Hand-over after the visit to the press builder

They are a young company that sells continuous fibreboard presses for door cores. Their first customer has a press on order and nothing to finish the board with. They need a door core edge-trim and cut-to-length line behind the press, and expect to sell three a year. The first has to be running with its user soon, so lead time counts more than polish. It is a mid-priced machine: cost matters, but a stopped press costs them more.

What goes in and comes out:
- Board arrives without a break at 254 mm/s (15.24 m/min), 25.4 to 57.2 mm thick, with up to 14 mm of ragged edge a side.
- It leaves 1219 mm wide, square, in lengths of 2.0 to 3.05 m. A full core weighs up to 110 kg.
- Most runs are one full-width core. Some are four equal strips of about 300 mm. The operator changes over between runs.
- Length within 2 mm, and ends square within 2 mm across the width.
- A dull or failed cut-off tool must not end the run.

The site:
- Pass line 1150 mm above the floor, set by the press. The customer's own conveyor takes the cores away.
- Floor space 6.2 m along the line and 4 m across, everything included. The slab takes 4 tonnes in all.
- 460 V three-phase, 37 kW connected at most. Air at 6 bar.
- Dust extraction is there, with hoses of 51, 60, 100 and 152 mm dropped from overhead.
- Drives and controls go in a separate cabinet. The plant puts an interlocked fence round the line.
- Emergency stop within reach on both sides and at the infeed, category 1, with every blade at rest within 4 s.

Fine, abrasive dust is everywhere, and the line runs whole shifts.

**Design reasoning**

**What the press dictates**

The press does not stop, so everything follows from 254 mm/s. A 2.0 m core passes in 2000 / 254 = 7.9 s and a 3.05 m core in 12 s. A cut-off saw has to lower, cross, lift and return within 7.9 s while the board keeps moving. Edge trimming and strip ripping are easier, because those blades stand still and the board comes to them. So the order is infeed table, rip station, then a roll conveyor with the cut-off.

**Cutting square on a moving board**

One choice is a portal that rides along with the board while a saw crosses it. That takes two driven axes, and the whole portal has to be accelerated for each cut. The other is one slide on a fixed beam, set askew, so that a single motion both follows and crosses. I take the skewed beam. The carriage runs at line speed divided by the sine of the skew.

The angle is a trade:
- At 15° the blade crosses at 254 / tan 15° = 948 mm/s, which is 1.7 times the feed per tooth at 25°.
- At 35° the stroke takes 4.4 s and the whole cycle about 7.8 s before any ramps, which leaves nothing in 7.9 s.
- At 25° the carriage runs at 601 mm/s over 1760 mm. That is 2.9 s, plus 0.6 s each to lower and lift and about 2 s to return: 6.1 s, or 6.4 s with the ramps at both ends.

One saw therefore keeps up alone. I still fit two, 775 mm apart, so that the second finishes the run when the first is dull.

Each beam is a 152 mm square tube with 6 mm wall on a 254 x 16 mm flange, between portals 3400 mm apart. With 100 kg allowed for the carriage, the tube alone sags 981 x 3400³ / (48 x 210 000 x 12.5 x 10⁶) = 0.3 mm. Two size 25 rails and a module 2 rack sit on seats ground after welding.

A 1.5 kW servo with a 10:1 reducer gives 1350 N at the rack. The blade starts about 72 mm of travel clear of the thickest board, so reaching 601 mm/s takes 0.601² / (2 x 0.072) = 2.5 m/s², or 250 N.

The saw hangs on a swing. A 63 mm air cylinder pulls it up with 1680 N on a 122 mm lever, 205 N m. About 35 kg at 260 mm needs 89 N m. The blade rises about 110 mm, and a rod lock holds it if the air fails.

**Letting the blade through the conveyor**

The 300 mm blade dips 6 mm under the pass line, where plain rolls would be in its way. Ten of the fifteen conveyor rolls are therefore necked: 76 mm sleeves stop short on a 48 mm core, which passes 8 mm under the blade. An aluminium strip just behind the blade's path, 2 mm under the pass line, picks up a drooping cut end.

The conveyor's 0.37 kW motor turns the rolls at 58 x 17/13 = 76 rpm, or 302 mm/s, to draw a gap after each cut. Three skewed bridges carry twelve sprung-by-air bogies that hold the board at about 100 N each.

**Five blades, set by hand**

Four strips need five cuts. A common arbor would be compact, but each change of width would mean sliding blades along a shaft. I use five separate heads on two rails across a 102 x 203 mm beam. Each slides by hand against a rule, and a lever clamps it to a fixed bar. A handwheel with a 2 mm pitch screw sets depth over 100 mm, so the inner three wind up clear for a full-width core. The outer two carry hoggers that turn the ragged edge to chips.

Each rip motor gives 4.2 kW at 6000 rpm, 6.7 N m. At the rim of a 225 mm blade that is 60 N, so the board needs about 300 N of push. Two pins drive blade and outer flange, which keeps braking torque off the arbor nut.

**Feeding without slip**

Four 100 mm rolls with polyurethane covers push the board. Eleven arms press wheel pairs on the board. Six stand right over the two exit rolls; the other five stand over the two entry rolls. Each arm gives 480 x 65/182 = 171 N at its two wheels when they are down, and about 150 N on the thickest board, where the link is tilted up. So at least 11 x 150 = 1.65 kN lies right over the rolls. Once the board is under all of them, 300 N needs a friction of only 0.18. At the start only the two entry rolls are loaded, with 750 N, and 300 N needs 0.4.

One 1.1 kW gearmotor at 48.6 rpm drives all four rolls by 10B chain: 48.6 x π x 100 mm is 254 mm/s. The inverter limits it to 110 N m, or 2.9 kN in the chain. Four small motors would need matching, and the chains do that for nothing.

A measuring wheel under the board gives length and the saws' speed. The board moves about 570 mm while the blade crosses it, so 2 mm of squareness asks for speeds matched to 0.35 %.

**Making three a year**

Nothing here earns a die. Frames are sawn S235 tube and laser-cut plate, welded, and milled or ground only on the seats that line up the heads and saws. Station side plates are 20 mm, with open slots so that the rolls go in complete. Guards are 2.5 mm folded sheet. Hoods are the exception: a tapering neck, motor seat and screw bosses in one shell suit a sand casting in A356, parted in the blade's plane. Rails, bearings, chains, motors, cylinders and blades are bought.

**Dust, cables, assembly and service**

The rip hoods take the 60 mm hoses, the saw hoods the 100 mm, and a hopper under the rip blades the 152 mm. Two perforated ducts beside the cuts take the 51 mm. Sixteen cables plug into one terminal box. Rip motor leads run through a wireway over the heads, and saw leads through cable carriers.

The station base is levelled first, then the station frame, rolls and drive go on. Next come the head beam, infeed, conveyor, guards and bridges, and last the gantries. For a blade change the hood cover comes off by three screws and a hexagon key holds the arbor.

**Check against the brief**

- Speed 254 mm/s: met.
- Thickness: met, but open at 57.2 mm. The lift plate clears the board from 24.2 mm of head lift, and the hoggers stop cutting through at 26 mm. That is less than one turn of the handwheel, and the board can sag 2 mm to the beds, so the hoggers must grow to their blades' 225 mm.
- Width 1219 mm and four strips: met, at 302 mm a strip. Saddles are 298 mm wide, so neighbouring blades cannot cut under 294 mm.
- Ragged edge: met. The side guides stand 1249 mm apart for a 1247 mm board, so an edge may stand out 15 mm; the hoggers reach 2 + 1.5 + 12 = 15.5 mm.
- Lengths 2.0 to 3.05 m, and running on with one saw: met by the 6.4 s cycle.
- Length and squareness within 2 mm: to be tested.
- Changeover: possible by hand, but winding a blade from its lowest setting to clear the thickest board takes about 43 turns a head. That buys a screw that locks itself; the buyer must say if there is time for it.
- Pass line 1150 mm: met, with jack screws in the feet.
- Floor space: met by the machine, about 5.5 x 3.5 m over floor plates and stop buttons, of 6.2 x 4 m. Whether cabinet and fence must fit in too is to be asked.
- Mass: about 3300 kg by allowance plus 180 kg of board, under 4 tonnes. To be summed from the parts, then weighed.
- Power: met only by the motors' rated outputs, 5 x 4.2 + 2 x 5.5 + 2 x 1.5 + 1.1 + 0.37 = 36.5 kW. That leaves 0.5 kW for losses, too little with all at full load. So the PLC lets a saw into the board only when the other is out of it: 36.5 - 5.5 = 31 kW leaves 6 kW for losses and the idling saw. The draw with losses is to be measured, and the buyer asked whether 37 kW counts output: the motors' input together is above it.
- Air and hoses: met. The saws' hoses must hang free to follow 1.76 m of travel.
- Emergency stop: reach is met by six buttons on one stop circuit, on both sides and at the infeed. Four would leave the far side with only the station's, about 3.3 m from the conveyor's end, and the near side with none at the station. So one sits on the far rail at the conveyor's end and one on the station's near upright, above the guard. No point along either side is then more than 1.6 m from a button. Braking under power, as category 1 asks, is planned for 3 s of the 4 s allowed, to be tested.
- Core of 110 kg: met at rest. Even all on one conveyor roll, it loads the 20 mm shaft, at the roll's end disc, to 540 x 58 / 785 = 40 MPa, against a yield strength of 345 MPa for S355 at this thickness. Fatigue at the disc's weld is still to be worked out.
- Dust over whole shifts: the rail carriages have wipers and the wheels sealed bearings; their life is to be tested.
- Cost and lead time: not costed, no delivery dates yet; both need quotes before release.

Two more weak spots. The end buffers take 136 J. A runaway at 1 m/s under rated thrust brings 50 + 34 J plus the rotor's share, but at the servo's 4000 N peak it would be over 150 J, so the limit switches must cut the thrust first. And blades and nips are open toward the board, so the line is safe only inside its fence, which the plant puts up and the model leaves out.

design.py (build123d, millimetres) builds the pieces and their assembly, and ends with product, the parts list, where each made piece names the folder of its shop programs. Its other words: bodies: what moves as one, the first standing still; joins: how the copies of a body hold; joints: a tree, each at 0 in the pose drawn; stops: copies that meet at the end of a range; loops: pins that close a linkage; couples: gears, screws, belts and cables; followers: pushed along until they touch; cables: drawn only; order: each copy with the way it comes from, and how far; show: about six seconds of the product at work; stands: false if it is held, hung or bolted down; mounted: what a wall, door or bench holds; carries: the load of its use; yearly: how many are made in a year; spec: the ratings, loads, sizes and flows of such a product; drives: what moves each axis; tools: tool points with their payload. Part 1 of 6:

FILE: design.py
"""Door core edge-trim and cut-to-length line.

Board runs toward -x: over the infeed table, under five rip heads, and on to a roll conveyor that two flying saws cross on the skew.
Blades and nips are open toward the board: the line runs inside the plant's interlocked fence.
"""
import math
from collections import defaultdict
from contextlib import contextmanager

from build123d import *


# ---------------------------------------------------------------- sizes
# Board and line
PASS_Z = 1150
CORE_WIDTH = 1219
WIDTH = 1476
MID = WIDTH / 2
SKEW = 25  # carriage speed x sin(SKEW) is the line speed, so the cut is square
SIN, COS = math.sin(math.radians(SKEW)), math.cos(math.radians(SKEW))
PITCH = {4: 0.7, 5: 0.8, 6: 1, 8: 1.25, 10: 1.5, 12: 1.75, 14: 2, 16: 2, 20: 2.5}  # ISO coarse threads
CLEAR = {4: 4.5, 5: 5.5, 6: 6.6, 8: 9, 10: 11, 12: 13.5}
VENT, ANCHOR_HOLE = 6.5, 18
THIN, PLATE, THICK, HEAVY = 6, 10, 12, 16
SKIM, GRINDING, LEDGE = 1, 0.5, 3  # milled or ground off a seat; the datum edge that is left standing beside a rail

# Stands
TUBE, WALL, TOP_WALL = 76, 5, 6
BAY = 775
SIDES = (TUBE / 2, WIDTH - TUBE / 2)
OUTFEED_LEGS = [-42 - BAY * k for k in range(4)]
INFEED_LEGS = [1142 + BAY * k for k in range(3)]
RAIL_BLOCK, RAIL_BLOCK_X = (51, 80), 1222  # high, long
LOW_RAIL_Z, MID_RAIL_Z, TOP_TIE_Z = 142, 828, 1030
FOOT_W, FOOT_TOE, FOOT_JACK, FOOT_ANCHOR = 82, 96, (-16, -64), (18, -72)
TIE_LUG, TIE_LUG_Z, TIE_LUG_BOLT = (40, 70), 612, 24  # bolts each conveyor's first legs to the station
TIE_BOLTS = [(OUTFEED_LEGS[0] + TUBE / 2 + TIE_LUG_BOLT, TIE_LUG_Z), (INFEED_LEGS[0] - TUBE / 2 - TIE_LUG_BOLT, TIE_LUG_Z)]
GANTRIES_X, SAW_T = [-1260 - BAY * k for k in range(2)], 250  # the flying saws' beams, and their blades' distance from them

# Conveyor rolls, in pillow blocks of size UCP204
ROLL_D, ROLL_WALL, ROLL_FACE, ROLL_PITCH, SHAFT_D = 76, 4, 1316, 152.4, 20  # 12 chain pitches from roll to roll
ROLL_Z, ROLL_END = PASS_Z - ROLL_D / 2, MID - ROLL_FACE / 2
PILLOW_H, PILLOW_BOLTS, PILLOW_FOOT, PILLOW_Y = 33.3, 95, 14, -16
NUT_BAR, NUT_BAR_SET_IN = (20, 10), 4  # inside the top rails
DECK_Z = ROLL_Z - PILLOW_H
CUT_X, OUTFEED_PITCH = round(GANTRIES_X[0] + SAW_T / COS + MID * SIN / COS), 139.7  # a roll lies where each cut crosses the middle of the line
OUTFEED_BAYS = [{CUT_X - BAY * bay + OUTFEED_PITCH * k: k for k in range(first, last - 1, -1)} for bay, (first, last) in enumerate(((4, -2), (2, -2), (2, 0)))]
OUTFEED_ROLLS = [x for bay in OUTFEED_BAYS for x in bay]
NOTCHES_X = [CUT_X - BAY * (k + 0.5) for k in range(2)]  # the wider gaps, where the blades leave the conveyor
# The five rolls under each cut are necked where blade and strip pass: their sleeves stop short on a core tube
NECKED = {x: k for bay in OUTFEED_BAYS[:2] for x, k in bay.items() if abs(k) <= 2}
CORE, NECK_L, NECK_STEP, SLEEVE_END = (48, 5), 400, round(OUTFEED_PITCH * COS / SIN), ROLL_END + 10
SLEEVES = {-1: "Short sleeve", 0: "Middle sleeve", 1: "Long sleeve", 2: "Full sleeve"}
INFEED_ROLLS = [1169.5 + ROLL_PITCH * k for k in range(10)]
INNER_CHAIN_Y, OUTER_CHAIN_Y = -30, -62
SHAFT_Y, LONG_SHAFT_Y, DRIVE_JOURNAL_Y, IDLE_JOURNAL_Y = (-36, 1442), (-68, 1442), (-70, 90), (-44, 90)

# Chains: pitch, roller, plate height, width, tooth width. Sprockets: chain, teeth, bore, hub, length.
CHAINS = {"08B": (12.7, 8.51, 11.8, 17, 7.2), "10B": (15.875, 10.16, 14.7, 19.6, 9.1)}
SPROCKETS = {"Roll sprocket": ("08B", 13, 20, 37, 28), "Drive sprocket": ("08B", 17, 25, 52, 28), "Feed sprocket": ("10B", 15, 25, 57, 30)}
IDLERS = {"Conveyor idler": ("08B", 13), "Feed idler": ("10B", 15)}
SET_SCREW_Z, IDLER_W, FEED_BOSS_D, IDLER_BOSS_D = 15, 19.6, 32, 25
KEY_W, KEY_H, KEY_L, KEY_DEPTH, KEY_Z = 8, 7, 56, 4, 34  # DIN 6885 A

# Gearmotors
GEAR_H, GEAR_FOOT_T, GEAR_NOSE, GEAR_SHAFT_L = 95, 12, (64, 29), 50  # the standard shaft end 25 x 50
GEAR_BOLTS = [(x, back) for x in (-78, 78) for back in (55, 135)]
FEED_DRIVE, FEED_DRIVE_Y = (130, 835), -95
CONVEYOR_DRIVE, CONVEYOR_DRIVE_Y, MOTOR_PLATE = (NOTCHES_X[0], 940), 18, (124, 8)
FACE_D, FACE_NOSE, FACE_BOLTS = 120, (50, 4), [(50 * math.cos(math.radians(a)), 50 * math.sin(math.radians(a))) for a in range(45, 360, 90)]  # its face flange
TAKE_UP, CONVEYOR_TAKE_UP = 8, 13  # the motors slide down as the chains wear
LINE_TURN, MATCH_TURN, GAP_TURN = 292, 294, 350  # degrees a second: the feed; the conveyor at line speed, and as it draws a gap
CONVEYOR_IDLERS = [(CONVEYOR_DRIVE[0] + way * 65, 1058.93) for way in (1, -1)]  # one pitch diameter under the rolls
SHOE, SHOE_R, SHOE_Z, SHOE_TOP, SHOE_BOLTS = (130, 25), 200, 1112.5, 1133, [(-15, -7), (15, -7)]  # it bows the chain down under a blade's path
SHOE_LUG, PLAIN_WASHER_T = (56, 76), 1.6
LOOP_IDLER, IDLER_PLATE_W, IDLER_PLATE_Y, LOOP_TAKE_UP = (INFEED_ROLLS[1] + ROLL_PITCH / 2, 975), 60, 24, 14  # it slides down to tension the infeed chain
INFEED_IDLERS = [(LOOP_IDLER[0] + way * 44, CONVEYOR_IDLERS[0][1]) for way in (-1, 1)]
# The link chain's take-up, on the infeed's first leg; heights from the middle of its lug
LINK_TAKE_UP, TAKE_UP_LUG, TAKE_UP_BOLTS, TAKE_UP_TRAVEL = (INFEED_LEGS[0], 961), (44, 14), (-14, 14), 4
TAKE_UP_SLIDE, TAKE_UP_PLAY, TAKE_UP_Z, TAKE_UP_JACK = (44, 10), 0.2, (13, 73), 35
TAKE_UP_PINS, TAKE_UP_ROOT = [(-12, 27), (-12, 60)], (39, 48)  # one pin in the leg and one in the top rail; the arm is welded on between them
TAKE_UP_SHOE, TAKE_UP_SHOE_Z, TAKE_UP_SHOE_BOLT = (30, 18, 21.9), 91, 9  # wide, high at its ends and at its crown
SHELF_W, SHELF_BACK, SHELF_PLATE, SHELF_GUSSET, SHELF_GUSSET_X = 190, 160, (170, 140), (200, 90), 45
SHELF_BOLTS = [(x, z) for x in (-68, 68) for z in (-88, -123)]

# Station
BASE_LEGS, BASE_TOP, BASE_RAILS_Z = (48, 1058), 537, (132, 499)
PAD, PAD_BOLTS, PAD_JACK = (88, 100), [(-18, -22), (18, -22)], (6, -40)
CHEEK_X, CHEEK_Z, CHEEK_Y, CHEEK_T = (6, 1096), (BASE_TOP + 2 * THICK, 1142), 36, 20
CHEEK_NOTCH, CHEEK_EAR = (290, 805, 695), (72, 1166)
FEED_ROLLS, FEED_D, FEED_SHAFT_D, SHAFT_SLOT = (40, 224, 867.5, 1050), 100, 25, 46
FEED_TUBE = (88.9, 5.5)
JOURNAL_D, JOURNAL_CONE = 40, (38, 52)  # a journal swells behind its bearing, and is welded where it is thick
FEED_Z = PASS_Z - FEED_D / 2
FLANGE_UNIT_BOLTS, FLANGE_UNIT_FOOT = 99, 14  # UCFL205
FEED_IDLER, TENSIONER, TENSIONER_PIVOT = (319, 985), (722, 986), (822, 1016)
FRAME_TIES = [(150, 800), (980, 640)]
BED_PANS, BED_T, BED_DEPTH, BED_Z = [(284, 515), (698, 808)], 5, 70, PASS_Z - 2  # the blades dip between them
HOPPER_X, HOPPER_Z, HOPPER_HALF, HOPPER_FLAT, HOPPER_SLOPE = [end for _, end in BED_PANS], (566, 1110), 668, 84, 40  # under the rip blades
HOPPER_T, HOPPER_SCREWS = 2, [(y, 1095) for y in range(-600, 601, 300)]
OUTLET, OUTLET_X = (152, 2, 62), 727
TERMINAL_BOX, TERMINAL_BOLTS, STOP_BUTTON = (520, 850), [(x, z) for x in (-265, 265) for z in (-105, 105)], (880, 900)  # on the far side
TERMINAL_SIZE, LOWER_VALVES, ENCODER_SCREW = (500, 250, 120), (880, 800), (-50, -60)
SOCKETS, POWER_SOCKETS, SOCKET_D = [(55 * (k - 3.5), z) for z in (-95, -45) for k in range(8)], 11, 20  # in the fixed panel under its lid
BUTTON_PAD, INFEED_BUTTON_Y, PORTAL_BUTTON_Z = (200, 50), 200, 1200  # more stop buttons, at the infeed's end and on the near portals
NEAR_BUTTON, OUTFEED_BUTTON = (995, 1230), (OUTFEED_LEGS[-1] + 100, DECK_Z - TUBE / 2)  # on the near entry upright, beside the third roll's way in, and on the conveyor's far rail
AIR_UNIT, FRAME_EARTH, OUTFEED_EARTH_X, INFEED_EARTH_X = (1010, 720), (120, 800), -110, 1200
LEAD_HOLES, LEAD_HOLE_D, TRUNK, HOSE_Z = [(245, 765), (470, 800), (520, 890)], 20, (190, 1530), 686
BEND, LOOP_Z = 3.4, 1720  # leads bend at BEND diameters
CHANNEL, CHANNEL_WEB_Y, UPRIGHT_TOP, UPRIGHT_FOOT = (100, 45, 6), 56, 1353, (120, 54)
HEAD_UPRIGHT_X, ENTRY_UPRIGHT_X = 317, 950
HEAD_CAP, ENTRY_CAP, CAP_BOLTS = (-115, 56), (-58, 58), [(-22, 28), (22, 28)]
BEAM_Z = UPRIGHT_TOP + PLATE + THICK
HEAD_BEAM, HEAD_BEAM_X, HEAD_BEAM_Y = (102, 203, 8), 278, (-77, 1830)
ENTRY_BEAM = (76, 102, 8)
BEAM_FACE_X, BEAM_TOP = HEAD_BEAM_X + HEAD_BEAM[0] / 2, BEAM_Z + HEAD_BEAM[1]
CAP_T = 3

# Profile rails: rail width and height, screw, counterbore and its depth, block height, width, length, hole pitches along and across, thread depth
GUIDE_25 = dict(w=23, h=22, screw=6, bore=11, sink=9, top=36, wide=48, long=104, holes=(50, 35), deep=8)
GUIDE_20 = dict(w=20, h=17.5, screw=5, bore=9.5, sink=8.5, top=30, wide=44, long=77.5, holes=(36, 32), deep=6)

# Rip heads
HEADS, KERF, BLADE_Y = 5, 4, 80
TRIM, HOGGER, HOGGER_RING, HOGGER_TEETH = 10, (220, 12), (88, 140), 6  # the outer heads hog the raw edges to chips
EDGE_BLADES = {"head 1": "Near hogger", f"head {HEADS}": "Far hogger"}
HEAD_PITCH = (CORE_WIDTH + KERF) / (HEADS - 1)
HEAD_Y = [MID - (CORE_WIDTH + KERF) / 2 + HEAD_PITCH * k - BLADE_Y for k in range(HEADS)]
CROSS_RAILS_Z, CROSS_RAIL_Y, CROSS_RAIL_L, RAIL_PAD_W = (1405, 1535), -70, 1880, 36
CROSS_RAIL_HOLES = range(40, CROSS_RAIL_L, 180)  # every third hole of the standard rail
BAR_AXIS, BAR_D = (366, 1470), 20  # the heads are slid by hand, and each is clamped to this bar
ANCHORS_Y, ANCHOR, ANCHOR_BOLT = (-66, 1814), (68, 20, 58), 20
BAR_L = ANCHORS_Y[1] - ANCHORS_Y[0] - ANCHOR[1]
CLAMP, CLAMP_Y, CLAMP_Z, CLAMP_SLIT = (30, 40), 158, (-36, 40), 2  # z from the bar
CLAMP_BOLTS, CLAMP_LEVER_Z, LEVER_STUD = [(-10, -24), (10, -24)], 28, 50
LOCK_SCREW_L, CROSS_PIN_L = 12, 24
SCALE, SCALE_X, SCALE_PAD, SCALE_HOLES = (36, 12), BEAM_FACE_X + 20, (HEAVY, 30, 8), range(60, CROSS_RAIL_L, 440)
SCALE_Z = CROSS_RAILS_Z[1] + RAIL_PAD_W / 2 + SCALE_PAD[2]
RULE, RULE_X, TICK = (18, 1800, 1), SCALE_X + 8, 10
POINTER_W, POINTER_T, POINTER_BOLTS = 26, 2, (6, 20)  # its near edge lies in the blade's plane
SADDLE_X = BEAM_FACE_X + HEAVY + GUIDE_25["top"]
SADDLE_Y, SADDLE_Z = (-90, 208), (1370, 1590)
COLUMN_X, COLUMN_W, COLUMN_Z, COLUMN_BOLTS = SADDLE_X + HEAVY, 38, (1240, 1590), (1440, 1500)
COLUMN_BAR = COLUMN_W + 2 * SKIM
SLIDE_STRIP, SLIDE_STRIP_X, SLIDE_STRIP_SCREWS = (18, 2), COLUMN_X + 31, range(8, 140, 24)
LIFT_RAIL_HOLES = (55, 175, 295)
LIFT_X = COLUMN_X + COLUMN_W + GUIDE_25["top"]
LIFT_Y, LIFT_Z, LIFT_BLOCKS_Z, LIFT_TRAVEL = (-110, 58), (1183, 1503), (1325, 1438), 100
ARBOR_Z, RISER, RISER_Y, RIP_MOTOR_H = 1234, (76, 102, 6), (-105, 52), 48
RISER_X = LIFT_X + THICK + RISER[0] / 2
ARBOR_X = RISER_X + RISER[0] / 2 - SKIM + RIP_MOTOR_H
RIP_BOLTS, KEY_HOLE = [(y, z) for y in (-90, 38) for z in (-30, 30)], 14
RIP_MOTOR_D, RIP_MOTOR_L, MOTOR_FACE = 94, 231, 27
LEAD_AXIS, LEAD_D, LEAD_TIP_Z, LEAD_THREAD, LEAD_TOP, LEAD_STEM, LEAD_COLLAR = (453, -45), 16, 1428, 146, 1683, 12, (25, 8)
LEAD_NUT, LEAD_NUT_Y, LEAD_NUT_Z, LEAD_NUT_BOLTS = (32, 57, 35), -85, 1443, [(-73, 1451), (-73, 1470)]
TOP_BRACKET_Y, TOP_BRACKET_BOLTS = (-66, 19), (COLUMN_X + 10, COLUMN_X + 28)
HANDWHEEL_D, HANDWHEEL_T, HANDWHEEL_HUB, HANDWHEEL_L, HANDWHEEL_Z, CROSS_PIN_Z = 86, 14, 26, 35, 1650, 1660
COLLAR_W, COLLAR_SCREW = 12, (11.3, -4, 6)
MAST, MAST_Y, MAST_Z, MAST_BOLTS, SWITCH_BOLTS = (12, 25), -76, (1556, 1884), (1565, 1580), (1822, 1870)
RIP_BLADE_D, CUT_BLADE_D, BLADE_T, ARBOR_D, FLANGE_D, FLANGE_T = 225, 300, 3, 30, 80, 12  # blades with the standard 30 bore and pin holes 2/7/42
DRIVE_PINS, DRIVE_PIN, PIN_HOLE, FLANGE_RELIEF, KEYWAY_DEPTH = [(0, -21), (0, 21)], (6, 20), 6.2, (62, 1), 3.3
NUT_D, ARBOR_SEAT, ARBOR_END = 20, BLADE_T / 2 + FLANGE_T, 26
# Hoods, parted in the blade's plane; x and y from the arbor. The neck tapers from its base to the throat, and leans on to the mouth (diameter, length).
HOODS = {"Rip": dict(half=120, low=-50, top=140, corners=(26, 36), cover=30, base=(-117, -1), throat=(-69, 215), mouth=(60, 36), lean=14, screw=25),
         "Saw": dict(half=158, low=-80, top=170, corners=(100, 26), cover=50, base=(-10, 155), throat=(100, 185), mouth=(100, 30), lean=0, screw=-35)}
HOOD_DEPTH, HOOD_WALL, HOOD_ROUND, HOOD_DRAFT, NECK_SINK, CORE_PRINT = 25, 4, 21, 2, 28, 25
HOOD_SEAT, HOOD_HOLE, HOOD_BOLTS = 94, 44, [(x, y) for x in (-25, 25) for y in (-25, 25)]  # on the motor's end shield
HOOD_BOSS, HOOD_BOSS_IN, HOOD_BOSS_Y, HOOD_GRIP = 13, 8, 70, 10  # for the cover's screws
NOSE_X, NOSE_Y, NOSE_T, NOSE_ROUND = (80, 176), (100, 143), 18, (20, 9)
PRESSER_X, PRESSER_Z, PRESSER_STROKE, PRESSER_D, PRESSER_ROD = 158, (52, 106, 138), 40, 22, 8  # z of the cylinder's nose, its rear block and its end
PRESSER_Y, PRESSER_BOLTS, SMALL_WHEEL_X = BLADE_Y + PRESSER_D / 2, (116, 130), 80
PRESSER_FORK, PRESSER_LEG, PRESSER_FORK_Z = 33, 8, (-68, -8, 6)  # z of its tips, its crotch and its top
PRESSER_ARM_Y, PRESSER_KNEE_X, PRESSER_NUT = (41, 51), 122, (13, 4)

# Wireway
WIREWAY, WIREWAY_X, WIREWAY_Z, WIREWAY_Y = (70, 2), 305, 2054, (-57, 1790)
POLE_D, POLE_WALL, POLES_Y, POLE_FOOT_BOLTS = 34, 3, (-20, 1750), [(-45, -20), (-45, 20)]
DROP_Y, DROP_HOLE, VALVE_BANK, VALVE_BANK_Z, VALVE_BANK_Y = 130, 25, (100, 48, 44), 1853, 90
DROPS_Y = [POLES_Y[0] + POLE_D / 2 + VALVE_BANK_Y, *[head + DROP_Y for head in HEAD_Y]]
INLET_HOLE, LANES = 50, [(0, -6.5), (0, 6.5), (13, -6.5), (-13, -6.5), (13, 6.5), (-13, 6.5)]  # six leads side by side
GASKET_T, TROUGH_DEPTH, GLAND_L = 3, 66, 30  # the cover squeezes its foam to 2
COVER_TABS, COVER_TAB = [(-10 + 292 * k, 26 * (-1) ** k) for k in range(7)], (40, 14)

# Station hold-downs; x and z from the link's pivot
PIVOT_Z, ARM_X, ARM_W, ARM_H, ARM_T = 1290, (-309, 29), 57, 51, 3
ARM_TOP = BEAM_Z - HEAVY - PIVOT_Z
ROCKER_AT, ROCKER_T, ROCKER_H, ROCKER_BASE = (-182, -88), 15, 28, 184
PUSH_PIN, PUSH_STROKE, LINK_SWING, LUG_Y = (-65, -30), 20, 18.4, PLATE / 2 + 0.5  # the link lies in the plane of the rod
FORK, FORK_DEPTH, PIVOT_L, ROCKER_SPACER = (20, PLATE + 1), 16, 25, (22, 9)  # the rod's clevis: outside and gap
COMPACT, COMPACT_BOLTS, LIFT_HOSE_X = (45, 53), [(-17, -17), (17, 17)], -107
HANGER, HANGER_BOLT_Y, WHEEL_OUT = (44, 110), 42, 45
EXIT_ARMS = dict(x=FEED_ROLLS[1] + 90, hanger=-15, ys=[MID + WHEEL_OUT + 225 * (k - 2.5) for k in range(6)])
ENTRY_ARMS = dict(x=FEED_ROLLS[3] + 96, hanger=-211, ys=[MID + WHEEL_OUT + 282 * (k - 2) for k in range(5)])
WHEELS = {"Large": (100, 26, 12, 30), "Bogie": (76, 18, 10, 20), "Medium": (72, 14, 8, 16), "Small": (48, 14, 8, 16)}  # diameter, tread, axle and its length
SHOULDERS = {8: (6, 11, 13, 5.5), 10: (8, 13, 16, 7), 12: (10, 16, 18, 8), 16: (12, 18, 24, 11)}  # shoulder screws ISO 7379: thread, its length, head, its height

# Hold-down bridges: each spans one bay on the skew
BRIDGES_X = OUTFEED_LEGS[1:]
BRIDGE, BRIDGE_Z, BRIDGE_OVER = (51, 102, 5), 1310, 25
BRIDGE_SPAN = BAY / SIN
BRIDGE_Y = MID - BRIDGE_SPAN * COS / 2
POST, POST_Y, POST_Z = (64, 4), -180, 857
POST_PAD, POST_PAD_BOLTS = (76, 95), [(x, z) for x in (-24, 24) for z in (-34, -77)]
POST_CAP, POST_CAP_Y, POST_CAP_BOLTS = 90, (-222, -60), [(-15, POST_Y), (15, POST_Y)]
JACK_LUG = (76, 34)
BOGIES_S = [383 + 350 * k for k in range(4)]
STUB, STUB_X, STUB_Y = (76, 51, 5), 7, (-79, 26)
BOGIE_RAIL_X, BOGIE_RAIL_Y, BOGIE_RAIL_Z, BOGIE_RAIL_L, BOGIE_RAIL_HOLES = 55, -48, 1262, 150, (68, 128)
BOGIE_X, BOGIE_Y, BOGIE_Z, BOGIE_AXLES, BOGIE_BLOCK_Z, BOGIE_STROKE = (-42, 150), (-94, 42), (1166, 1236), (-20, 125), 1302, 70
BOGIE_T, BOGIE_AXLE_Z, BOGIE_UPRIGHT_T, BOGIE_UPRIGHT_Y, BOGIE_TOP = 8, PASS_Z + 40, 12.7, (-74, -12), 1395
CYLINDER_HOLE, CYLINDER_NOSE, CYLINDER_L = 32, 22, 140  # ISO 6432, 25 bore
NOSE_L, NOSE_BOSS, NOSE_NUT, SPANNER_HOLE = 22, 44, (27, 8), 40
DUCT, DUCT_Z, DUCT_T, DUCT_S, SPIGOT_L = (51, 2), 1467, 8, (-582, 2300), 88
DUCT_TABS_S, DUCT_TAB_W, DUCT_TAB_Z, DUCT_TAB_BOLTS = [13 + 412 * k for k in range(5)], 50, 1376, [(-13, 1389), (13, 1389)]
DUCT_HOLE, DUCT_HOLES_S = 14, range(100, 2200, 160)  # toward the saw

# Flying saws: t across the beam, s along it
SAW_BEAM, SAW_BEAM_S, FLANGE_W, FLANGE_Z = (152, 6), (-920, 2620), 254, 1593
SAW_BEAM_TOP = FLANGE_Z + HEAVY + SAW_BEAM[0]
RAIL_SEAT_Z = FLANGE_Z + GRINDING
GUSSETS_S, GUSSET = [-565 + 480 * k for k in range(7)], (48, 125)
PORTALS_S, PORTAL_T, PORTAL_TUBE = (-850, 2550), 120, (102, 5)
PORTAL_CAP, PORTAL_BOLTS = (370, 124), [(t, s) for t in (-106, 106) for s in (-28, 28)]
FLOOR_PLATE, FLOOR_ANCHORS = (480, -110, 540), [(t, s) for t in (-205, 205) for s in (-75, 500)]
BRACE_FOOT, BRACE_LEAN, BRACE_PLATE = 430, 20, (330, 90)
SAW_RAIL_T, SAW_RAIL_S, SAW_RAIL_L = 95, -440, 2840
SAW_RAIL_HOLES = range(70, SAW_RAIL_L, 180)  # every third hole of the standard rail
SAW_S, SAW_RANGE, SAW_STROKE = 1450, (-1680, 400), (-1400, 360)  # to the shock absorbers; in work
CARRIAGE_T, CARRIAGE_S, CARRIAGE_BLOCKS_S = (-180, 150), (-200, 530), (40, 470)
CARRIAGE_Z, CARRIAGE_SEAT, CARRIAGE_NOTCH = RAIL_SEAT_Z - GUIDE_25["top"] - HEAVY + SKIM, 124, (125, 444)  # the notch trips the far limit switch
MODULE, PINION_TEETH, PINION_AT, PINION_Z, RACK, RACK_TEETH = 2, 32, (-45, -145), 1567, 24, 350
RACK_T = PINION_AT[0] + MODULE * PINION_TEETH / 2
RACK_S = SAW_S + PINION_AT[1] - 276 * math.pi * MODULE
RACK_HOLES, RACK_HOLE_T = range(100, 2200, 250), 13
SEAT_W, SEATS_S = 26, (SAW_RAIL_S - 8, SAW_RAIL_S + SAW_RAIL_L + 8)
SEATS_T = (SAW_RAIL_T, RACK_T + RACK / 2 - MODULE, -SAW_RAIL_T)  # of the rails and the rack
REDUCER_PILOT, REDUCER_BOLTS = 72, [(PINION_AT[0] + t, PINION_AT[1] + s) for t in (-35, 35) for s in (-35, 35)]
CARRIAGE_VALVE, VALVE_BOLTS = (-157, 200), (-20, 20)
STOP_ANGLE, STOP_W, STOPS_T, BUFFER_L, STOP_BOLTS = (76, 12.7), 50, (100, 45), 30, [(-12, 45), (12, 45)]
BUFFER_D, BUFFER_BODY, BUFFER_STROKE, BUFFER_NUT = 25, 111, 25, (32, 8)  # it takes 136 J; carriage, rotor and full thrust bring 100 J at 1 m/s
STOPS_S = (SAW_S + SAW_RANGE[0] + CARRIAGE_S[0] - BUFFER_L, SAW_S + SAW_RANGE[1] + CARRIAGE_S[1] + BUFFER_L)
TOW_T, TOW_S, TOW_BAR, TOW_TOP, TOW_RUNG_Z = -160, (-175, -65), 25, 1935, 1865
CARRIER, CARRIER_WALL, CARRIER_R, CARRIER_T, CARRIER_BEND_S, CARRIER_FIXED_S = (78, 24), 3, 75, -28, 400, 700
CARRIER_TOWED_S, CARRIER_END, CARRIER_BOLTS, BEAM_EARTH = -45, 44, [(-12, 28), (12, 28)], (8, 2060)
CARRIER_FOOT, TRAY, TRAY_S = 95, (CARRIER[0] + 8, 34, 2), (-492, 1182)
CARRIER_Z = SAW_BEAM_TOP + TRAY[2] + CARRIER[1] / 2
SWITCHES_S, BOXES_S, BOX_BOLTS, FLAG_S, COVER_S = (-220, 2265), (-235, 1965), (-58, 58), 686, 2480
SWITCH_BOLTS_Z, SWITCH_Z, COVER_Z, BOX_T = (-10, 10), 1640, 1672, 44
COVER, COVER_BOLTS = (200, 110), [(s, z) for s in (-85, 0, 85) for z in (-38, 38)]
FLAG_BOLTS = [(-18, 25), (-18, 65)]
SKIRTS_S, SKIRT, SKIRT_BOLTS = (-100, 290, 1808), (385, 30), (-160, 160)
HOME_S, HOME_BOLTS = 125, [(-13, 10), (13, 10)]  # a home switch, from the middle of an end skirt
# x along the line and y across it, from the middle of the blade
BLADE_DIP = 6  # under the pass line
CUT_ARBOR_Z, CUT_MOTOR, CUT_MOTOR_L = PASS_Z - BLADE_DIP + CUT_BLADE_D / 2, 110, 240
CUT_BOLTS = [(x, y) for x in (-210, -90) for y in (-38, 38)]
SWING_Z = CUT_ARBOR_Z + CUT_MOTOR / 2
SWING_X, SWING_Y, SWING_BAR = (-230, -50), 260, 40
SWING_AXIS_Z = SWING_Z + THICK + SWING_BAR / 2
LEVER_X, LEVER_PIN, SWING_STROKE, SWING_ANCHOR_Y = -80, (-25, 122), 50, 560
STRIP, STRIP_T, STRIP_S = (38, 8), 208, (-390, 1620)
STRIP_Z = BED_Z - STRIP[1]
STRIP_STANDS_Y = (57, 430, 960, 1290)  # on the near rail, a cross tie and two stringers
STRIP_HOLES_S = [(y + STRIP_T * SIN) / COS for y in STRIP_STANDS_Y]
STAND_D = 16

# Infeed side guides
FENCE, FENCE_X, FENCE_Z, FENCE_STANDS_Y = (38, 3), (1148, INFEED_LEGS[-1] + 33), 1160, (57, WIDTH - 57)
FENCE_GAP = CORE_WIDTH + 2 * (KERF + TRIM + 1)  # 1 a side over the raw board
FENCE_TAB, FENCE_SET = (30, -18, 48), 5  # each fence is set in the slots of its tabs
APRON_Z, APRON_NOTCH = (1090, 1206), 84
FENCE_STANDS_X = [INFEED_ROLLS[k] + ROLL_PITCH / 2 for k in (0, 4, 8)]

SENSOR_X, SENSOR_SHELF, SENSOR_BOLTS, SENSOR_FOOT = INFEED_ROLLS[0] + ROLL_PITCH / 2, (106, 160), (-27, 27), (68, 24, 3)
METER_Y, EYE_Y, METER_D, EYE_H = MID + 30, MID - 50, 200 / math.pi, 60  # 200 mm of board a turn
METER_H = PASS_Z - METER_D / 2 - TOP_TIE_Z

# Guards: corners as x, z, anticlockwise, each with the depth of the flange on the edge that follows it
GUARD_T, STATION_GUARD_Y, CONVEYOR_GUARD_Y, NARROW_GUARD_Y = 2.5, -90, -70, -55
STANDOFF_AF, STUD_D, STUD_L, STUD_RELIEF = 13, 6, 10, (4.6, 1.5)
BAND_Z, INFEED_END, DROP_X, DROP_Z, DROP_CORNER = 1075, INFEED_ROLLS[-1] + 72, (1315, 1481), 915, 40  # the two shallow guards, and the box round the infeed chain's loop
DROP = [(DROP_X[0], DROP_Z + DROP_CORNER), (DROP_X[0] + DROP_CORNER, DROP_Z), (DROP_X[1] - DROP_CORNER, DROP_Z), (DROP_X[1], DROP_Z + DROP_CORNER)]
RELIEF = 3  # between the box's slanted flanges and their neighbours
DROP_FOLDS = [row for (x0, z0), (x1, z1), rise in ((*DROP[:2], -RELIEF), (*DROP[2:], RELIEF))
              for row in ((x0, z0, 0), (x0 + RELIEF, z0 + rise, 51), (x1 - RELIEF, z1 - rise, 0), (x1, z1, 51))]
GUARDS = {
    "Tall guard": [(-58, 910, 86), (0, 910, 0), (97, 910, 0), (97, 870, 0), (163, 870, 0), (163, 915, 0), (273, 915, 0), (273, 1159, 86), (273, 1200, 86),
                   (-58, 1200, 86), (-58, 1151, 0), (-58, 1146, 18), (-58, 1029, 0), (-58, 1024, 86)],
    "Long guard": [(274, 910, 124), (1098, 910, 124), (1098, 1032, 0), (1098, 1035, 0), (1214, 1035, 34), (1214, 1157, 100), (1104, 1157, 0), (1099, 1157, 86), (274, 1157, 0)],
    "Motor guard": [(2, 778, 124), (273, 778, 124), (273, 914, 0), (2, 914, 124)],
    "Near conveyor guard": [(-696, 1026, 66), (-60, 1026, 0), (-60, 1149, 70), (-696, 1149, 0)],
    "Drive guard": [(-1127, 875, 66), (-697, 875, 66), (-697, 1024, 0), (-697, 1149, 70), (-922, 1149, 0), (-987, 1095, 0), (-1039, 1095, 0), (-1100, 1149, 70),
                    (-1127, 1149, 0), (-1127, 1024, 66)],
    "Far conveyor guard": [(-1497, 1026, 66), (-1128, 1026, 0), (-1128, 1149, 70), (-1497, 1149, 17), (-1497, 1054, 0), (-1497, 1049, 66)],
    "Tail guard": [(-2290, BAND_Z, 51), *[(NOTCHES_X[1] + x, BAND_Z, deep) for x, deep in ((-35, 0), (-30, 37), (30, 0), (35, 51))], (-1498, BAND_Z, 0), (-1498, 1149, 55),
                   (-1697, 1149, 0), (-1762, 1095, 0), (-1814, 1095, 0), (-1875, 1149, 55), (-2290, 1149, 51)],
    "Infeed guard": [(1216, BAND_Z, 51), (DROP_X[0] - 1, BAND_Z, 0), (DROP_X[1] + 1, BAND_Z, 51), (INFEED_END, BAND_Z, 51), (INFEED_END, 1155, 65), (1216, 1155, 0)],
    "Loop guard": [(DROP_X[0], BAND_Z + 2 * GUARD_T, 0), (DROP_X[0], BAND_Z + GUARD_T, 51), *DROP_FOLDS, (DROP_X[1], BAND_Z + GUARD_T, 0), (DROP_X[1], BAND_Z + 2 * GUARD_T, 0)],
}
# Sheets that close the guards from behind
LAP_Z = 1058  # behind the shallow guards they lap the top rail's edge, and are stitch-welded to it
BACKS = {
    "Exit back": [(0, 1030, 37), (277, 1030, 0), (277, 1039, 0), (295, 1039, 0), (295, 1030, 37), (545, 1030, 0), (545, 1153, 0), (269, 1153, 0), (269, 1196, 0),
                  (-54, 1196, 0), (-54, 1148, 0), (0, 1148, 0)],
    "Entry back": [(546, 1030, 37), (800, 1030, 0), (800, 1041, 0), (844, 1041, 0), (844, 1030, 37), (1094, 1030, 0), (1094, 1153, 0), (546, 1153, 0)],
    "Conveyor back": [(-2290, LAP_Z, 0), *[(NOTCHES_X[1] + x, z, 0) for x, z in ((-60, LAP_Z), (-45, 1040), (45, 1040), (60, LAP_Z))], (-1497, LAP_Z, 0), (-1497, 1026, 0),
                      (-1127, 1026, 0), (-1127, 870, 0), (-697, 870, 0), (-697, 1026, 0), (-6, 1026, 0), (-6, 1145, 0), (-2290, 1145, 0)],
    "Infeed back": [(1102, 1040, 84), (1134, 1040, 0), (1150, 1040, 84), (1208, 1040, 0), (1214, 1040, 0), (1214, LAP_Z, 0), (DROP_X[0], LAP_Z, 0),
                    *[(x, z, 0) for x, z in DROP], (DROP_X[1], LAP_Z, 0), (INFEED_END, LAP_Z, 0), (INFEED_END, 1151, 0), (1102, 1151, 0)],
}
STATION_BACKS = {"Exit back": (FEED_ROLLS[:2], [(115, 1090), (480, 1115)]), "Entry back": (FEED_ROLLS[2:], [(610, 1115), (975, 1090)])}  # their rolls and screws
BACK_STUDS, ROLL_SLOT, BOSS_HOLE = [p for _, studs in STATION_BACKS.values() for p in studs], 26, 36
# Dark covers over the chain, sunk into the notches that the saws pass
NOTCHES = {"Drive guard": ("Wide chain cover", NOTCHES_X[0], CONVEYOR_GUARD_Y), "Tail guard": ("Narrow chain cover", NOTCHES_X[1], NARROW_GUARD_Y)}
NOTCH_HALF, NOTCH_Z, NOTCH_WALL, NOTCH_RAMP, NOTCH_SCREWS = 72, SHOE_TOP + 0.5, 47, (26, 25), [(-58, 1094), (58, 1094)]
COVER_SCREWS = {guard: [(x + dx, z) for dx, z in NOTCH_SCREWS] for guard, (_, x, _) in NOTCHES.items()}
PANELS = GUARDS | BACKS
CLINCH_HOLE, KEEPER, KEEPER_X = 6.4, (20, 6), (1230, INFEED_END - 20)  # the keeper lies 2 over the infeed chain, as the conveyor's guards do over theirs
GUARD_SCREWS = {
    "Tall guard": [(27, 930), (183, 930), (255, 962)],
    "Long guard": [(360, 930), (596, 930), (835, 930), (286, 1029), (1075, 960)],
    "Motor guard": [(30, 850), (250, 815), (250, 863)],
    "Near conveyor guard": [(-680 + 199 * k, 1044) for k in range(4)],
    "Drive guard": [(-1108, 893), (-716, 893), (-716, 1024), (-1110, 1018)],
    "Far conveyor guard": [(-1465, 1044), (-1149, 1044)],
    "Tail guard": [(x, ROLL_Z) for x in (-2250, -1980, -1624)],
    "Infeed guard": [(INFEED_ROLLS[k] + ROLL_PITCH / 2, ROLL_Z) for k in (0, 2, 5, 8)],
}
GUARD_LUG = (30, 42)
# Tabs that fix the station's guards to its side plate: piece, its size, its screws from its corner, and where its corners lie
GUARD_TABS = {"Motor guard": ("Side tab", (28, 60), [(17, 8), (17, 52)], [(267, 786)]), "Long guard": ("Bottom tab", (124, 34), [(20, 14), (104, 14)], [(335, 882), (902, 882)])}
TAB_T, TAB_SCREWS = 2, {name: [(x + dx, z + dz) for x, z in spots for dx, dz in holes] for name, (_, _, holes, spots) in GUARD_TABS.items()}
STATION_STUDS = [p for name in ("Tall guard", "Long guard", "Motor guard") for p in GUARD_SCREWS[name]]
LUG_STUDS, RAIL_STUDS = GUARD_SCREWS["Drive guard"][:2], GUARD_SCREWS["Near conveyor guard"] + GUARD_SCREWS["Drive guard"][2:] + GUARD_SCREWS["Far conveyor guard"]
PANE_T, PANE_RIM, PANES = 3, 10, {"Tall guard": "Small window", "Long guard": "Large window"}
WINDOWS = {"Tall guard": (46, 953, 165, 1047), "Long guard": (375, 957, 818, 1103)}
PANE_SCREWS = {"Tall guard": [(x, z) for z in (930, 1081) for x in (27, 183)], "Long guard": [(x, z) for z in (930, 1136) for x in (360, 596, 835)]}
PANE_STUDS = [p for name in PANES for p in PANE_SCREWS[name] if p in STATION_STUDS]

RIGHT, LEFT, BACK, FRONT, UP, DOWN = (1, 0, 0), (-1, 0, 0), (0, 1, 0), (0, -1, 0), (0, 0, 1), (0, 0, -1)
ON_BASE = (Align.CENTER, Align.CENTER, Align.MIN)


# ---------------------------------------------------------------- features
def facing(at, way, x=None):
    """A place whose z points along way."""
    return Location(Plane(at, x_dir=x or (BACK if abs(way[0]) > 0.9 else RIGHT), z_dir=way))


def rect(x0, y0, x1, y1):
    return [(x0, y0), (x1, y0), (x1, y1), (x0, y1)]


def centred(w, h):
    return rect(-w / 2, -h / 2, w / 2, h / 2)


def blank(corners, thick, radius=0, z=0, mode=Mode.ADD):
    """An outline, extruded upward from z."""
    with BuildSketch(Plane.XY.offset(z)) as outline:
        with BuildLine():
            Polyline(corners, close=True)
        make_face()
        if radius:
            fillet(outline.vertices(), radius)
    extrude(outline.sketch, thick, dir=UP, mode=mode)


def box_tube(w, h, wall, start, end):
    """Hollow section along z, with the usual corner of two walls."""
    with BuildSketch(Plane.XY.offset(start)) as section:
        RectangleRounded(w, h, 2 * wall)
        RectangleRounded(w - 2 * wall, h - 2 * wall, wall, mode=Mode.SUBTRACT)
    extrude(section.sketch, end - start)


def block(xs, ys, zs, mode=Mode.ADD):
    with Locations((xs[0], ys[0], zs[0])):
        Box(xs[1] - xs[0], ys[1] - ys[0], zs[1] - zs[0], align=Align.MIN, mode=mode)


def rod(d, length, at=(0, 0, 0), way=UP, mode=Mode.ADD):
    with Locations(facing(at, way)):
        Cylinder(d / 2, length, align=ON_BASE, mode=mode)


def hexagon(across, z, height, mode=Mode.ADD):
    with BuildSketch(Plane.XY.offset(z)) as section:
        RegularPolygon(across / 2, 6, major_radius=False)
    extrude(section.sketch, height, mode=mode)


def turned(profile):
    """A profile of (radius, z), revolved about z."""
    with BuildSketch(Plane.XZ) as section:
        with BuildLine():
            Polyline(profile, close=True)
        make_face()
    revolve(section.sketch, Axis.Z)


def drill(points, way, d, depth):
    """Holes that start at the points and run along way."""
    with Locations([facing(p, way) for p in points]):
        Cylinder(d / 2, depth, align=ON_BASE, mode=Mode.SUBTRACT)


def pierce(points, d, thick):
    """Holes through a plate that lies on z = 0."""
    drill([(x, y, 0) for x, y in points], UP, d, thick)


def slots(points, wide, rise, thick):
    """Slots through a plate on z = 0, from the points along y."""
    with BuildSketch() as cut:
        with Locations([(x, y + rise / 2) for x, y in points]):
            SlotCenterToCenter(abs(rise), wide, rotation=90)
    extrude(cut.sketch, thick, mode=Mode.SUBTRACT)


def tap_blind(points, way, d, depth):
    """Blind threads: the tap drill runs three pitches on, and ends in its point."""
    core, full = (d - PITCH[d]) / 2, depth + 3 * PITCH[d]
    drill(points, way, d, depth)
    drill(points, way, 2 * core, full)
    with Locations([facing(p, way) * Pos(0, 0, full) for p in points]):
        Cone(core, 0, 0.6 * core, align=ON_BASE, mode=Mode.SUBTRACT)


def bend_radius(thick):
    return thick if thick < THIN else 1.5 * thick


def fold(start, end, thick, straight, angle=90):
    """A flange on the right of the edge start-end of a sheet that lies on z = 0."""
    along, inside = Vector(*end) - Vector(*start), bend_radius(thick)
    outward = Vector(along.Y, -along.X).normalized()
    side, a = math.copysign(1, angle), math.radians(abs(angle))
    centre = Vector(0, inside + thick if angle > 0 else -inside)
    inner, outer = ([centre + Vector(math.sin(b), -side * math.cos(b)) * r for b in (0, a / 2, a)] for r in (inside, inside + thick))
    leg = Vector(math.cos(a), side * math.sin(a)) * straight
    with BuildSketch(Plane((*end, 0), x_dir=outward, z_dir=-along)) as section:
        with BuildLine():
            ThreePointArc(inner)
            Polyline(inner[2], inner[2] + leg, outer[2] + leg, outer[2])
            ThreePointArc(outer)
            Line(inner[0], outer[0])
        make_face()
    extrude(section.sketch, along.length, dir=-along.normalized())


def folded(sheet):
    """A sheet, given as (thickness, corners of its flat face, flanges)."""
    thick, corners, flanges = sheet
    blank(corners, thick)
    for start, end, straight, angle in flanges:
        fold(start, end, thick, straight, angle)


def trough(xs, ys, depth, thick):
    """The sheet of a channel along x, by its outside sizes."""
    back = bend_radius(thick) + thick
    a, b, c, d = rect(xs[0], ys[0] + back, xs[1], ys[1] - back)
    return thick, [a, b, c, d], [(a, b, depth - back, 90), (c, d, depth - back, 90)]


def guard_sheet(name):
    """A guard's sheet, from its first corner: flanged edges stand back by the bend's outside radius."""
    rows = PANELS[name]
    spots = [Vector(*p) for p in on_guard(name, [row[:2] for row in rows])]
    ways = [(b - a).normalized() for a, b in zip(spots, spots[1:] + spots[:1])]
    flanged = [row[2] > 0 for row in rows]
    count = len(rows)
    backs = [2 * GUARD_T * any(flanged[j % count] and ways[j % count].dot(ways[k]) > 0.99 for j in (k - 1, k, k + 1)) for k in range(count)]
    corners = []
    for k, spot in enumerate(spots):
        before, after = ways[k - 1], ways[k]
        turn = before.cross(after).Z
        shift = Vector(-after.Y, after.X) * backs[k] if abs(turn) < 0.01 else (after * backs[k - 1] - before * backs[k]) / turn
        corners.append(((spot + shift).X, (spot + shift).Y))
    angle = 90 if name == "Infeed back" else -90  # its flanges point forward
    return GUARD_T, corners, [(corners[k], corners[(k + 1) % count], rows[k][2] - 2 * GUARD_T, angle) for k in range(count) if flanged[k]]


def cover_sheet(y):
    """The sheet of a chain cover behind a guard whose face is at y: a wall hangs in front, and a ramp rises with the chain."""
    a, b, c, d = rect(-NOTCH_HALF, y + 3 * GUARD_T, NOTCH_HALF, -GUARD_T - 0.5)
    return GUARD_T, [a, b, c, d], [(b, c, *NOTCH_RAMP), (a, b, NOTCH_WALL, -90)]


def hopper_sheet():
    """The hopper's floor, about its outlet."""
    a, b, c, d = rect(HOPPER_X[0] + HOPPER_T - OUTLET_X, -HOPPER_FLAT, HOPPER_X[1] - OUTLET_X, HOPPER_FLAT)
    long = round((HOPPER_HALF - HOPPER_FLAT - 3 * HOPPER_T) / math.cos(math.radians(HOPPER_SLOPE)))
    return HOPPER_T, [a, b, c, d], [(a, b, long, HOPPER_SLOPE), (c, d, long, HOPPER_SLOPE)]


def pointer_sheet():
    """x from the middle of the saddle's top edge; the flange ends 0.5 over the rule."""
    a, b, c, d = rect(RULE_X + 2 * POINTER_T - SADDLE_X - HEAVY / 2, 0, HEAVY / 2, POINTER_W)
    return POINTER_T, [a, b, c, d], [(d, a, SADDLE_Z[1] - POINTER_T - SCALE_Z - SCALE[1] - RULE[2] - 0.5, -90)]


def on_guard(name, points):
    x0, z0, _ = PANELS[name][0]
    return [(x - x0, z - z0) for x, z in points]


def block_holes(guide, along, across=0):
    """The four screws of a guide block, as (along the rail, across it)."""
    a, b = guide["holes"]
    return [(along + i * a / 2, across + j * b / 2) for i in (-1, 1) for j in (-1, 1)]


def flange_unit_bolts(x):
    """The end rolls' bearings stand upright, the inner ones lie flat."""
    half = FLANGE_UNIT_BOLTS / 2
    return [(x, FEED_Z + way * half) if x in FEED_ROLLS[::3] else (x + way * half, FEED_Z) for way in (-1, 1)]


def pitch_radius(chain, teeth):
    return CHAINS[chain][0] / 2 / math.sin(math.pi / teeth)


def setback(angle, radius):
    return radius * math.tan(math.radians(angle) / 2)


SHEETS = {
    **{name: guard_sheet(name) for name in PANELS},
    **{name: cover_sheet(y) for name, _, y in NOTCHES.values()},
    **{name: trough((0, WIDTH - 2 * (CHEEK_Y + CHEEK_T)), (0, b - a), BED_DEPTH, BED_T) for name, (a, b) in zip(("Exit bed", "Entry bed"), BED_PANS)},
    "Hold-down arm": trough(ARM_X, (-ARM_W / 2, ARM_W / 2), ARM_H, ARM_T),
    "Hopper floor": hopper_sheet(),
    "Pointer": pointer_sheet(),
    "Carrier tray": trough(TRAY_S, (-TRAY[0] / 2, TRAY[0] / 2), *TRAY[1:]),
    "Wireway": trough(WIREWAY_Y, (-WIREWAY[0] / 2, WIREWAY[0] / 2), TROUGH_DEPTH, WIREWAY[1]),
    "Bogie channel": trough(BOGIE_X, BOGIE_Y, BOGIE_Z[1] - BOGIE_Z[0], BOGIE_T),
}
STANDOFFS = {"Station standoff": CHEEK_Y - STATION_GUARD_Y - GUARD_T, "Window standoff": CHEEK_Y - STATION_GUARD_Y - GUARD_T - PANE_T, "Back standoff": CHEEK_Y,
             "Conveyor standoff": -CONVEYOR_GUARD_Y - 2 * GUARD_T, "Short standoff": -NARROW_GUARD_Y - 2 * GUARD_T}


# ---------------------------------------------------------------- stands
def frame_tube(length, vented=True):
    with BuildPart() as tube:
        box_tube(TUBE, TUBE, WALL, 0, length)
        if vented:
            drill([(0, -TUBE / 2, length / 2)], BACK, VENT, WALL)
    return tube.part


def make_foot_pad():
    with BuildPart() as pad:
        blank(rect(-FOOT_W / 2, -FOOT_TOE, FOOT_W / 2, FOOT_W / 2 + 4), THICK, 3)
        pierce([FOOT_JACK], 12, THICK)
        pierce([FOOT_ANCHOR, (0, 0)], ANCHOR_HOLE, THICK)
    return pad.part


def make_leg():
    return frame_tube(DECK_Z - TUBE - THICK, vented=False)


def make_take_up_leg():
    with BuildPart() as leg:
        add(make_leg())
        drill([(x, -TUBE / 2, LINK_TAKE_UP[1] - THICK) for x in TAKE_UP_BOLTS], BACK, 5, WALL)
        drill([(x, -TUBE / 2, LINK_TAKE_UP[1] + z - THICK) for x, z in TAKE_UP_PINS[:1]], BACK, 6, WALL)
    return leg.part


def make_take_up_lug():
    wide, high = TAKE_UP_LUG
    with BuildPart() as lug:
        blank(centred(wide, high), HEAVY)
        pierce([(x, 0) for x in TAKE_UP_BOLTS], CLEAR[5], HEAVY)
        drill([(0, -high / 2, HEAVY / 2)], BACK, 6, high)
    return lug.part


def make_take_up_slide():
    """Its slots run on two shoulder screws, and leave travel for the chain's wear."""
    (wide, thick), (low, top) = TAKE_UP_SLIDE, TAKE_UP_Z
    with BuildPart() as slide:
        blank(rect(-wide / 2, low, wide / 2, top), thick, 2)
        slots([(x, z - TAKE_UP_TRAVEL) for x, z in TAKE_UP_PINS], 8.3, 2 * TAKE_UP_TRAVEL, thick)
    return slide.part


SHOE_SEAT = -OUTER_CHAIN_Y - SHOE[1] / 2


def make_take_up_arm():
    """x runs out from the leg. The shoe sits in its step, behind the guard"""
    face, (low, top), seat, back = TAKE_UP_SLIDE[1] + TAKE_UP_PLAY, TAKE_UP_ROOT, TAKE_UP_SHOE_Z, SHOE_SEAT - THICK
    with BuildPart() as arm:
        blank([(face, low), (back, low), (SHOE_SEAT, seat - THICK), (SHOE_SEAT + SHOE[1], seat - 8), (SHOE_SEAT + SHOE[1], seat), (SHOE_SEAT, seat), (SHOE_SEAT, seat + HEAVY),
               (back, seat + HEAVY), (back, seat - THICK), (face + PLATE, top), (face, top)], PLATE)
        drill([(back, seat + TAKE_UP_SHOE_BOLT, PLATE / 2)], RIGHT, 5, THICK)
    return arm.part


def make_take_up_shoe():
    """The chain's plates slide over its crown."""
    wide, ends, crown = TAKE_UP_SHOE
    with BuildPart() as shoe:
        with BuildSketch():
            with BuildLine():
                ThreePointArc((wide / 2, ends), (0, crown), (-wide / 2, ends))
                Polyline((-wide / 2, ends), (-wide / 2, 0), (wide / 2, 0), (wide / 2, ends))
            make_face()
        extrude(amount=SHOE[1], dir=UP)
        pierce([(0, TAKE_UP_SHOE_BOLT)], CLEAR[5], SHOE[1])
    return shoe.part


def make_rail_block():
    """A toe jack lifts the infeed table here, to meet the station."""
    with BuildPart() as stub:
        box_tube(TUBE, RAIL_BLOCK[0], WALL, 0, RAIL_BLOCK[1])
    return stub.part


def make_bay_rail():
    return frame_tube(BAY - TUBE)


def make_cross_tie():
    return frame_tube(WIDTH - 2 * TUBE)


def pillow_bolts(rolls):
    return [x + way * PILLOW_BOLTS / 2 for x in rolls for way in (-1, 1)]


def top_rail(legs, rolls, side, studs):
    """The studs' threads are in its near wall (side -1) or its far one."""
    start = min(legs) - TUBE / 2
    with BuildPart() as rail:
        box_tube(TUBE, TUBE, TOP_WALL, 0, max(legs) + TUBE / 2 - start)
        drill([(PILLOW_Y, TUBE / 2, x - start) for x in pillow_bolts(rolls)], FRONT, CLEAR[10], TOP_WALL + 1)
        if studs:
            drill([(side * TUBE / 2, z - DECK_Z + TUBE / 2, x - start) for x, z in studs], (-side, 0, 0), STUD_D, TOP_WALL)
    return rail.part


def make_outfeed_top_rail():
    return top_rail(OUTFEED_LEGS, OUTFEED_ROLLS, 1, [(OUTFEED_EARTH_X, DECK_Z - TUBE / 2)])


def make_outfeed_drive_rail():
    return top_rail(OUTFEED_LEGS, OUTFEED_ROLLS, -1, RAIL_STUDS)


def make_infeed_drive_rail():
    return top_rail(INFEED_LEGS, INFEED_ROLLS, -1, [(LINK_TAKE_UP[0] + x, LINK_TAKE_UP[1] + z) for x, z in TAKE_UP_PINS[1:]])


def make_infeed_top_rail():
    return top_rail(INFEED_LEGS, INFEED_ROLLS, 1, [(INFEED_EARTH_X, DECK_Z - TUBE / 2)])


def nut_bar(legs, rolls):
    """Takes the pillow blocks' bolts under a top rail's wall; tacked at its ends."""
    start = min(legs) - TUBE / 2
    with BuildPart() as bar:
        blank(centred(*NUT_BAR), max(legs) + TUBE / 2 - start - 2 * NUT_BAR_SET_IN, z=NUT_BAR_SET_IN)
        drill([(0, NUT_BAR[1] / 2, x - start) for x in pillow_bolts(rolls)], FRONT, 10, NUT_BAR[1])
    return bar.part


def make_outfeed_nut_bar():
    return nut_bar(OUTFEED_LEGS, OUTFEED_ROLLS)


def make_infeed_nut_bar():
    return nut_bar(INFEED_LEGS, INFEED_ROLLS)

def tube_cap(w, h, wall):
    with BuildPart() as cap:
        blank(centred(w - 2, h - 2), CAP_T, 2 * wall - 1)
    return cap.part


def make_rail_cap():
    return tube_cap(TUBE, TUBE, TOP_WALL)


def tapped_boss(d, length, thread, depth):
    """A round bar, welded on by its foot, with a thread in its top."""
    with BuildPart() as boss:
        rod(d, length)
        tap_blind([(0, 0, length)], DOWN, thread, depth)
    return boss.part


def standoff(name):
    """Hexagon bar with a stud; z = 0 is its shoulder."""
    r, (neck, relief) = STUD_D / 2, STUD_RELIEF
    with BuildPart() as post:
        hexagon(STANDOFF_AF, 0, STANDOFFS[name])
        turned([(0, -STUD_L), (r - 1, -STUD_L), (r, 1 - STUD_L), (r, -relief), (neck / 2, -relief), (neck / 2, 0), (0, 0)])
        tap_blind([(0, 0, STANDOFFS[name])], DOWN, 5, 12)
    return post.part


def make_station_standoff():
    return standoff("Station standoff")


def make_window_standoff():
    return standoff("Window standoff")


def make_back_standoff():
    return standoff("Back standoff")


def make_conveyor_standoff():
    return standoff("Conveyor standoff")


def make_short_standoff():
    return standoff("Short standoff")


def make_strip_stand():
    return tapped_boss(STAND_D, STRIP_Z - DECK_Z, 5, 12)


def make_middle_strip_stand():
    return tapped_boss(STAND_D, STRIP_Z - TOP_TIE_Z - TUBE / 2, 5, 12)


def make_fence_stand():
    return tapped_boss(STAND_D, FENCE_Z - THIN - DECK_Z, 6, 17)


def make_feed_idler_boss():
    return tapped_boss(FEED_BOSS_D, CHEEK_Y - OUTER_CHAIN_Y - 10, 12, 22)


def idler_boss(foot_y):
    with BuildPart() as boss:
        rod(IDLER_BOSS_D, foot_y - INNER_CHAIN_Y - 10)
        pierce([(0, 0)], 12, foot_y - INNER_CHAIN_Y)
    return boss.part


def make_conveyor_idler_boss():
    return idler_boss(0)


def make_loop_idler_boss():
    return idler_boss(IDLER_PLATE_Y)


def make_idler_plate():
    """Stands between the infeed's two near rails; x and y from the idler."""
    z = LOOP_IDLER[1]
    with BuildPart() as plate:
        blank(rect(-IDLER_PLATE_W / 2, MID_RAIL_Z + TUBE / 2 - z, IDLER_PLATE_W / 2, DECK_Z - TUBE - z), PLATE)
        slots([(0, 0)], CLEAR[12], -LOOP_TAKE_UP, PLATE)
    return plate.part


def make_guard_lug():
    with BuildPart() as lug:
        blank(rect(-GUARD_LUG[0] / 2, 0, GUARD_LUG[0] / 2, GUARD_LUG[1]), HEAVY)
        pierce([(0, LUG_STUDS[0][1] - MID_RAIL_Z - TUBE / 2)], STUD_D, HEAVY)
    return lug.part


def make_tie_lug():
    with BuildPart() as lug:
        blank(rect(0, -TIE_LUG[1] / 2, TIE_LUG[0], TIE_LUG[1] / 2), PLATE)
        pierce([(TIE_LUG_BOLT, 0)], CLEAR[8], PLATE)
    return lug.part


def make_motor_plate():
    """Stands between the conveyor's two near rails; x and y from the gearmotor's shaft."""
    (w, thick), z = MOTOR_PLATE, CONVEYOR_DRIVE[1]
    with BuildPart() as plate:
        blank(rect(-w / 2, MID_RAIL_Z + TUBE / 2 - z, w / 2, DECK_Z - TUBE - z), thick)
        slots(FACE_BOLTS, CLEAR[8], -CONVEYOR_TAKE_UP, thick)
        slots([(0, 0)], FACE_NOSE[0] + 1, -CONVEYOR_TAKE_UP, thick)
    return plate.part


def make_shoe_lug():
    with BuildPart() as lug:
        blank(rect(-SHOE_LUG[0] / 2, -SHOE_LUG[1], SHOE_LUG[0] / 2, 0), HEAVY, 3)
        pierce(SHOE_BOLTS, 6, HEAVY)
    return lug.part


def make_chain_shoe():
    """The chain's plates slide along its arc."""
    (long, thick), r = SHOE, SHOE_R - CHAINS["08B"][2] / 2 - 0.1
    centre = SHOE_Z + SHOE_R - SHOE_TOP
    left, right = ((way * long / 2, centre - math.sqrt(r ** 2 - long ** 2 / 4)) for way in (-1, 1))
    with BuildPart() as shoe:
        with BuildSketch():
            with BuildLine():
                ThreePointArc(left, (0, centre - r), right)
                Polyline(right, (long / 2, 0), (-long / 2, 0), left)
            make_face()
        extrude(amount=thick, dir=UP)
        pierce(SHOE_BOLTS, CLEAR[6], thick)
    return shoe.part


def make_shoe_washer():
    return round_tube(12, 2.8, PLAIN_WASHER_T)


def make_feed_shelf():
    """y runs back from the front of the gear housing."""
    with BuildPart() as shelf:
        blank(rect(-SHELF_W / 2, FEED_DRIVE_Y - CHEEK_Y + PLATE, SHELF_W / 2, SHELF_BACK), THICK, 2)
        pierce(GEAR_BOLTS, 8, THICK)
    return shelf.part


def make_shelf_plate():
    with BuildPart() as plate:
        blank(rect(-SHELF_PLATE[0] / 2, -SHELF_PLATE[1], SHELF_PLATE[0] / 2, 0), PLATE, 3)
        slots(SHELF_BOLTS, CLEAR[10], TAKE_UP, PLATE)
    return plate.part


def gusset(long, high, toe=8):
    with BuildPart() as plate:
        blank([(0, 0), (long, 0), (long, toe), (toe, high), (0, high)], THIN)
    return plate.part


def make_shelf_gusset():
    return gusset(*SHELF_GUSSET)


def make_fence():
    with BuildPart() as fence:
        box_tube(FENCE[0], *FENCE, 0, FENCE_X[1] - FENCE_X[0])
    return fence.part


def make_fence_tab():
    """y runs from its stand toward the board."""
    wide, start, end = FENCE_TAB
    with BuildPart() as tab:
        blank(rect(-wide / 2, start, wide / 2, end), THIN, 3)
        slots([(0, -FENCE_SET)], CLEAR[6], 2 * FENCE_SET, THIN)
    return tab.part


def make_fence_apron():
    """The face that the board's edge runs along; y from the rolls' axes."""
    with BuildPart() as apron:
        blank(rect(0, APRON_Z[0] - ROLL_Z, FENCE_X[1] - FENCE_X[0], APRON_Z[1] - ROLL_Z), CAP_T, 3)
        slots([(x - FENCE_X[0], 0) for x in INFEED_ROLLS], APRON_NOTCH, -40, CAP_T)
    return apron.part


def make_sensor_shelf():
    """x and y from the sensors' row and the middle of the line."""
    (long, wide), start = SENSOR_SHELF, INFEED_LEGS[0] + TUBE / 2 - SENSOR_X
    with BuildPart() as shelf:
        blank(rect(start, -wide / 2, start + long, wide / 2), PLATE)
        pierce([(x, y - MID) for y in (METER_Y, EYE_Y) for x in SENSOR_BOLTS], 5, PLATE)
    return shelf.part


def make_button_pad():
    with BuildPart() as pad:
        blank(centred(*BUTTON_PAD), PLATE, 3)
        pierce([(x, 0) for x in BOX_BOLTS], 5, PLATE)
    return pad.part


STRIP_SECTION = [(-STRIP[0] / 2, 0), (STRIP[0] / 2, 0), (STRIP[0] / 2, 1), (STRIP[0] / 2 - 13, STRIP[1]), (-STRIP[0] / 2, STRIP[1])]
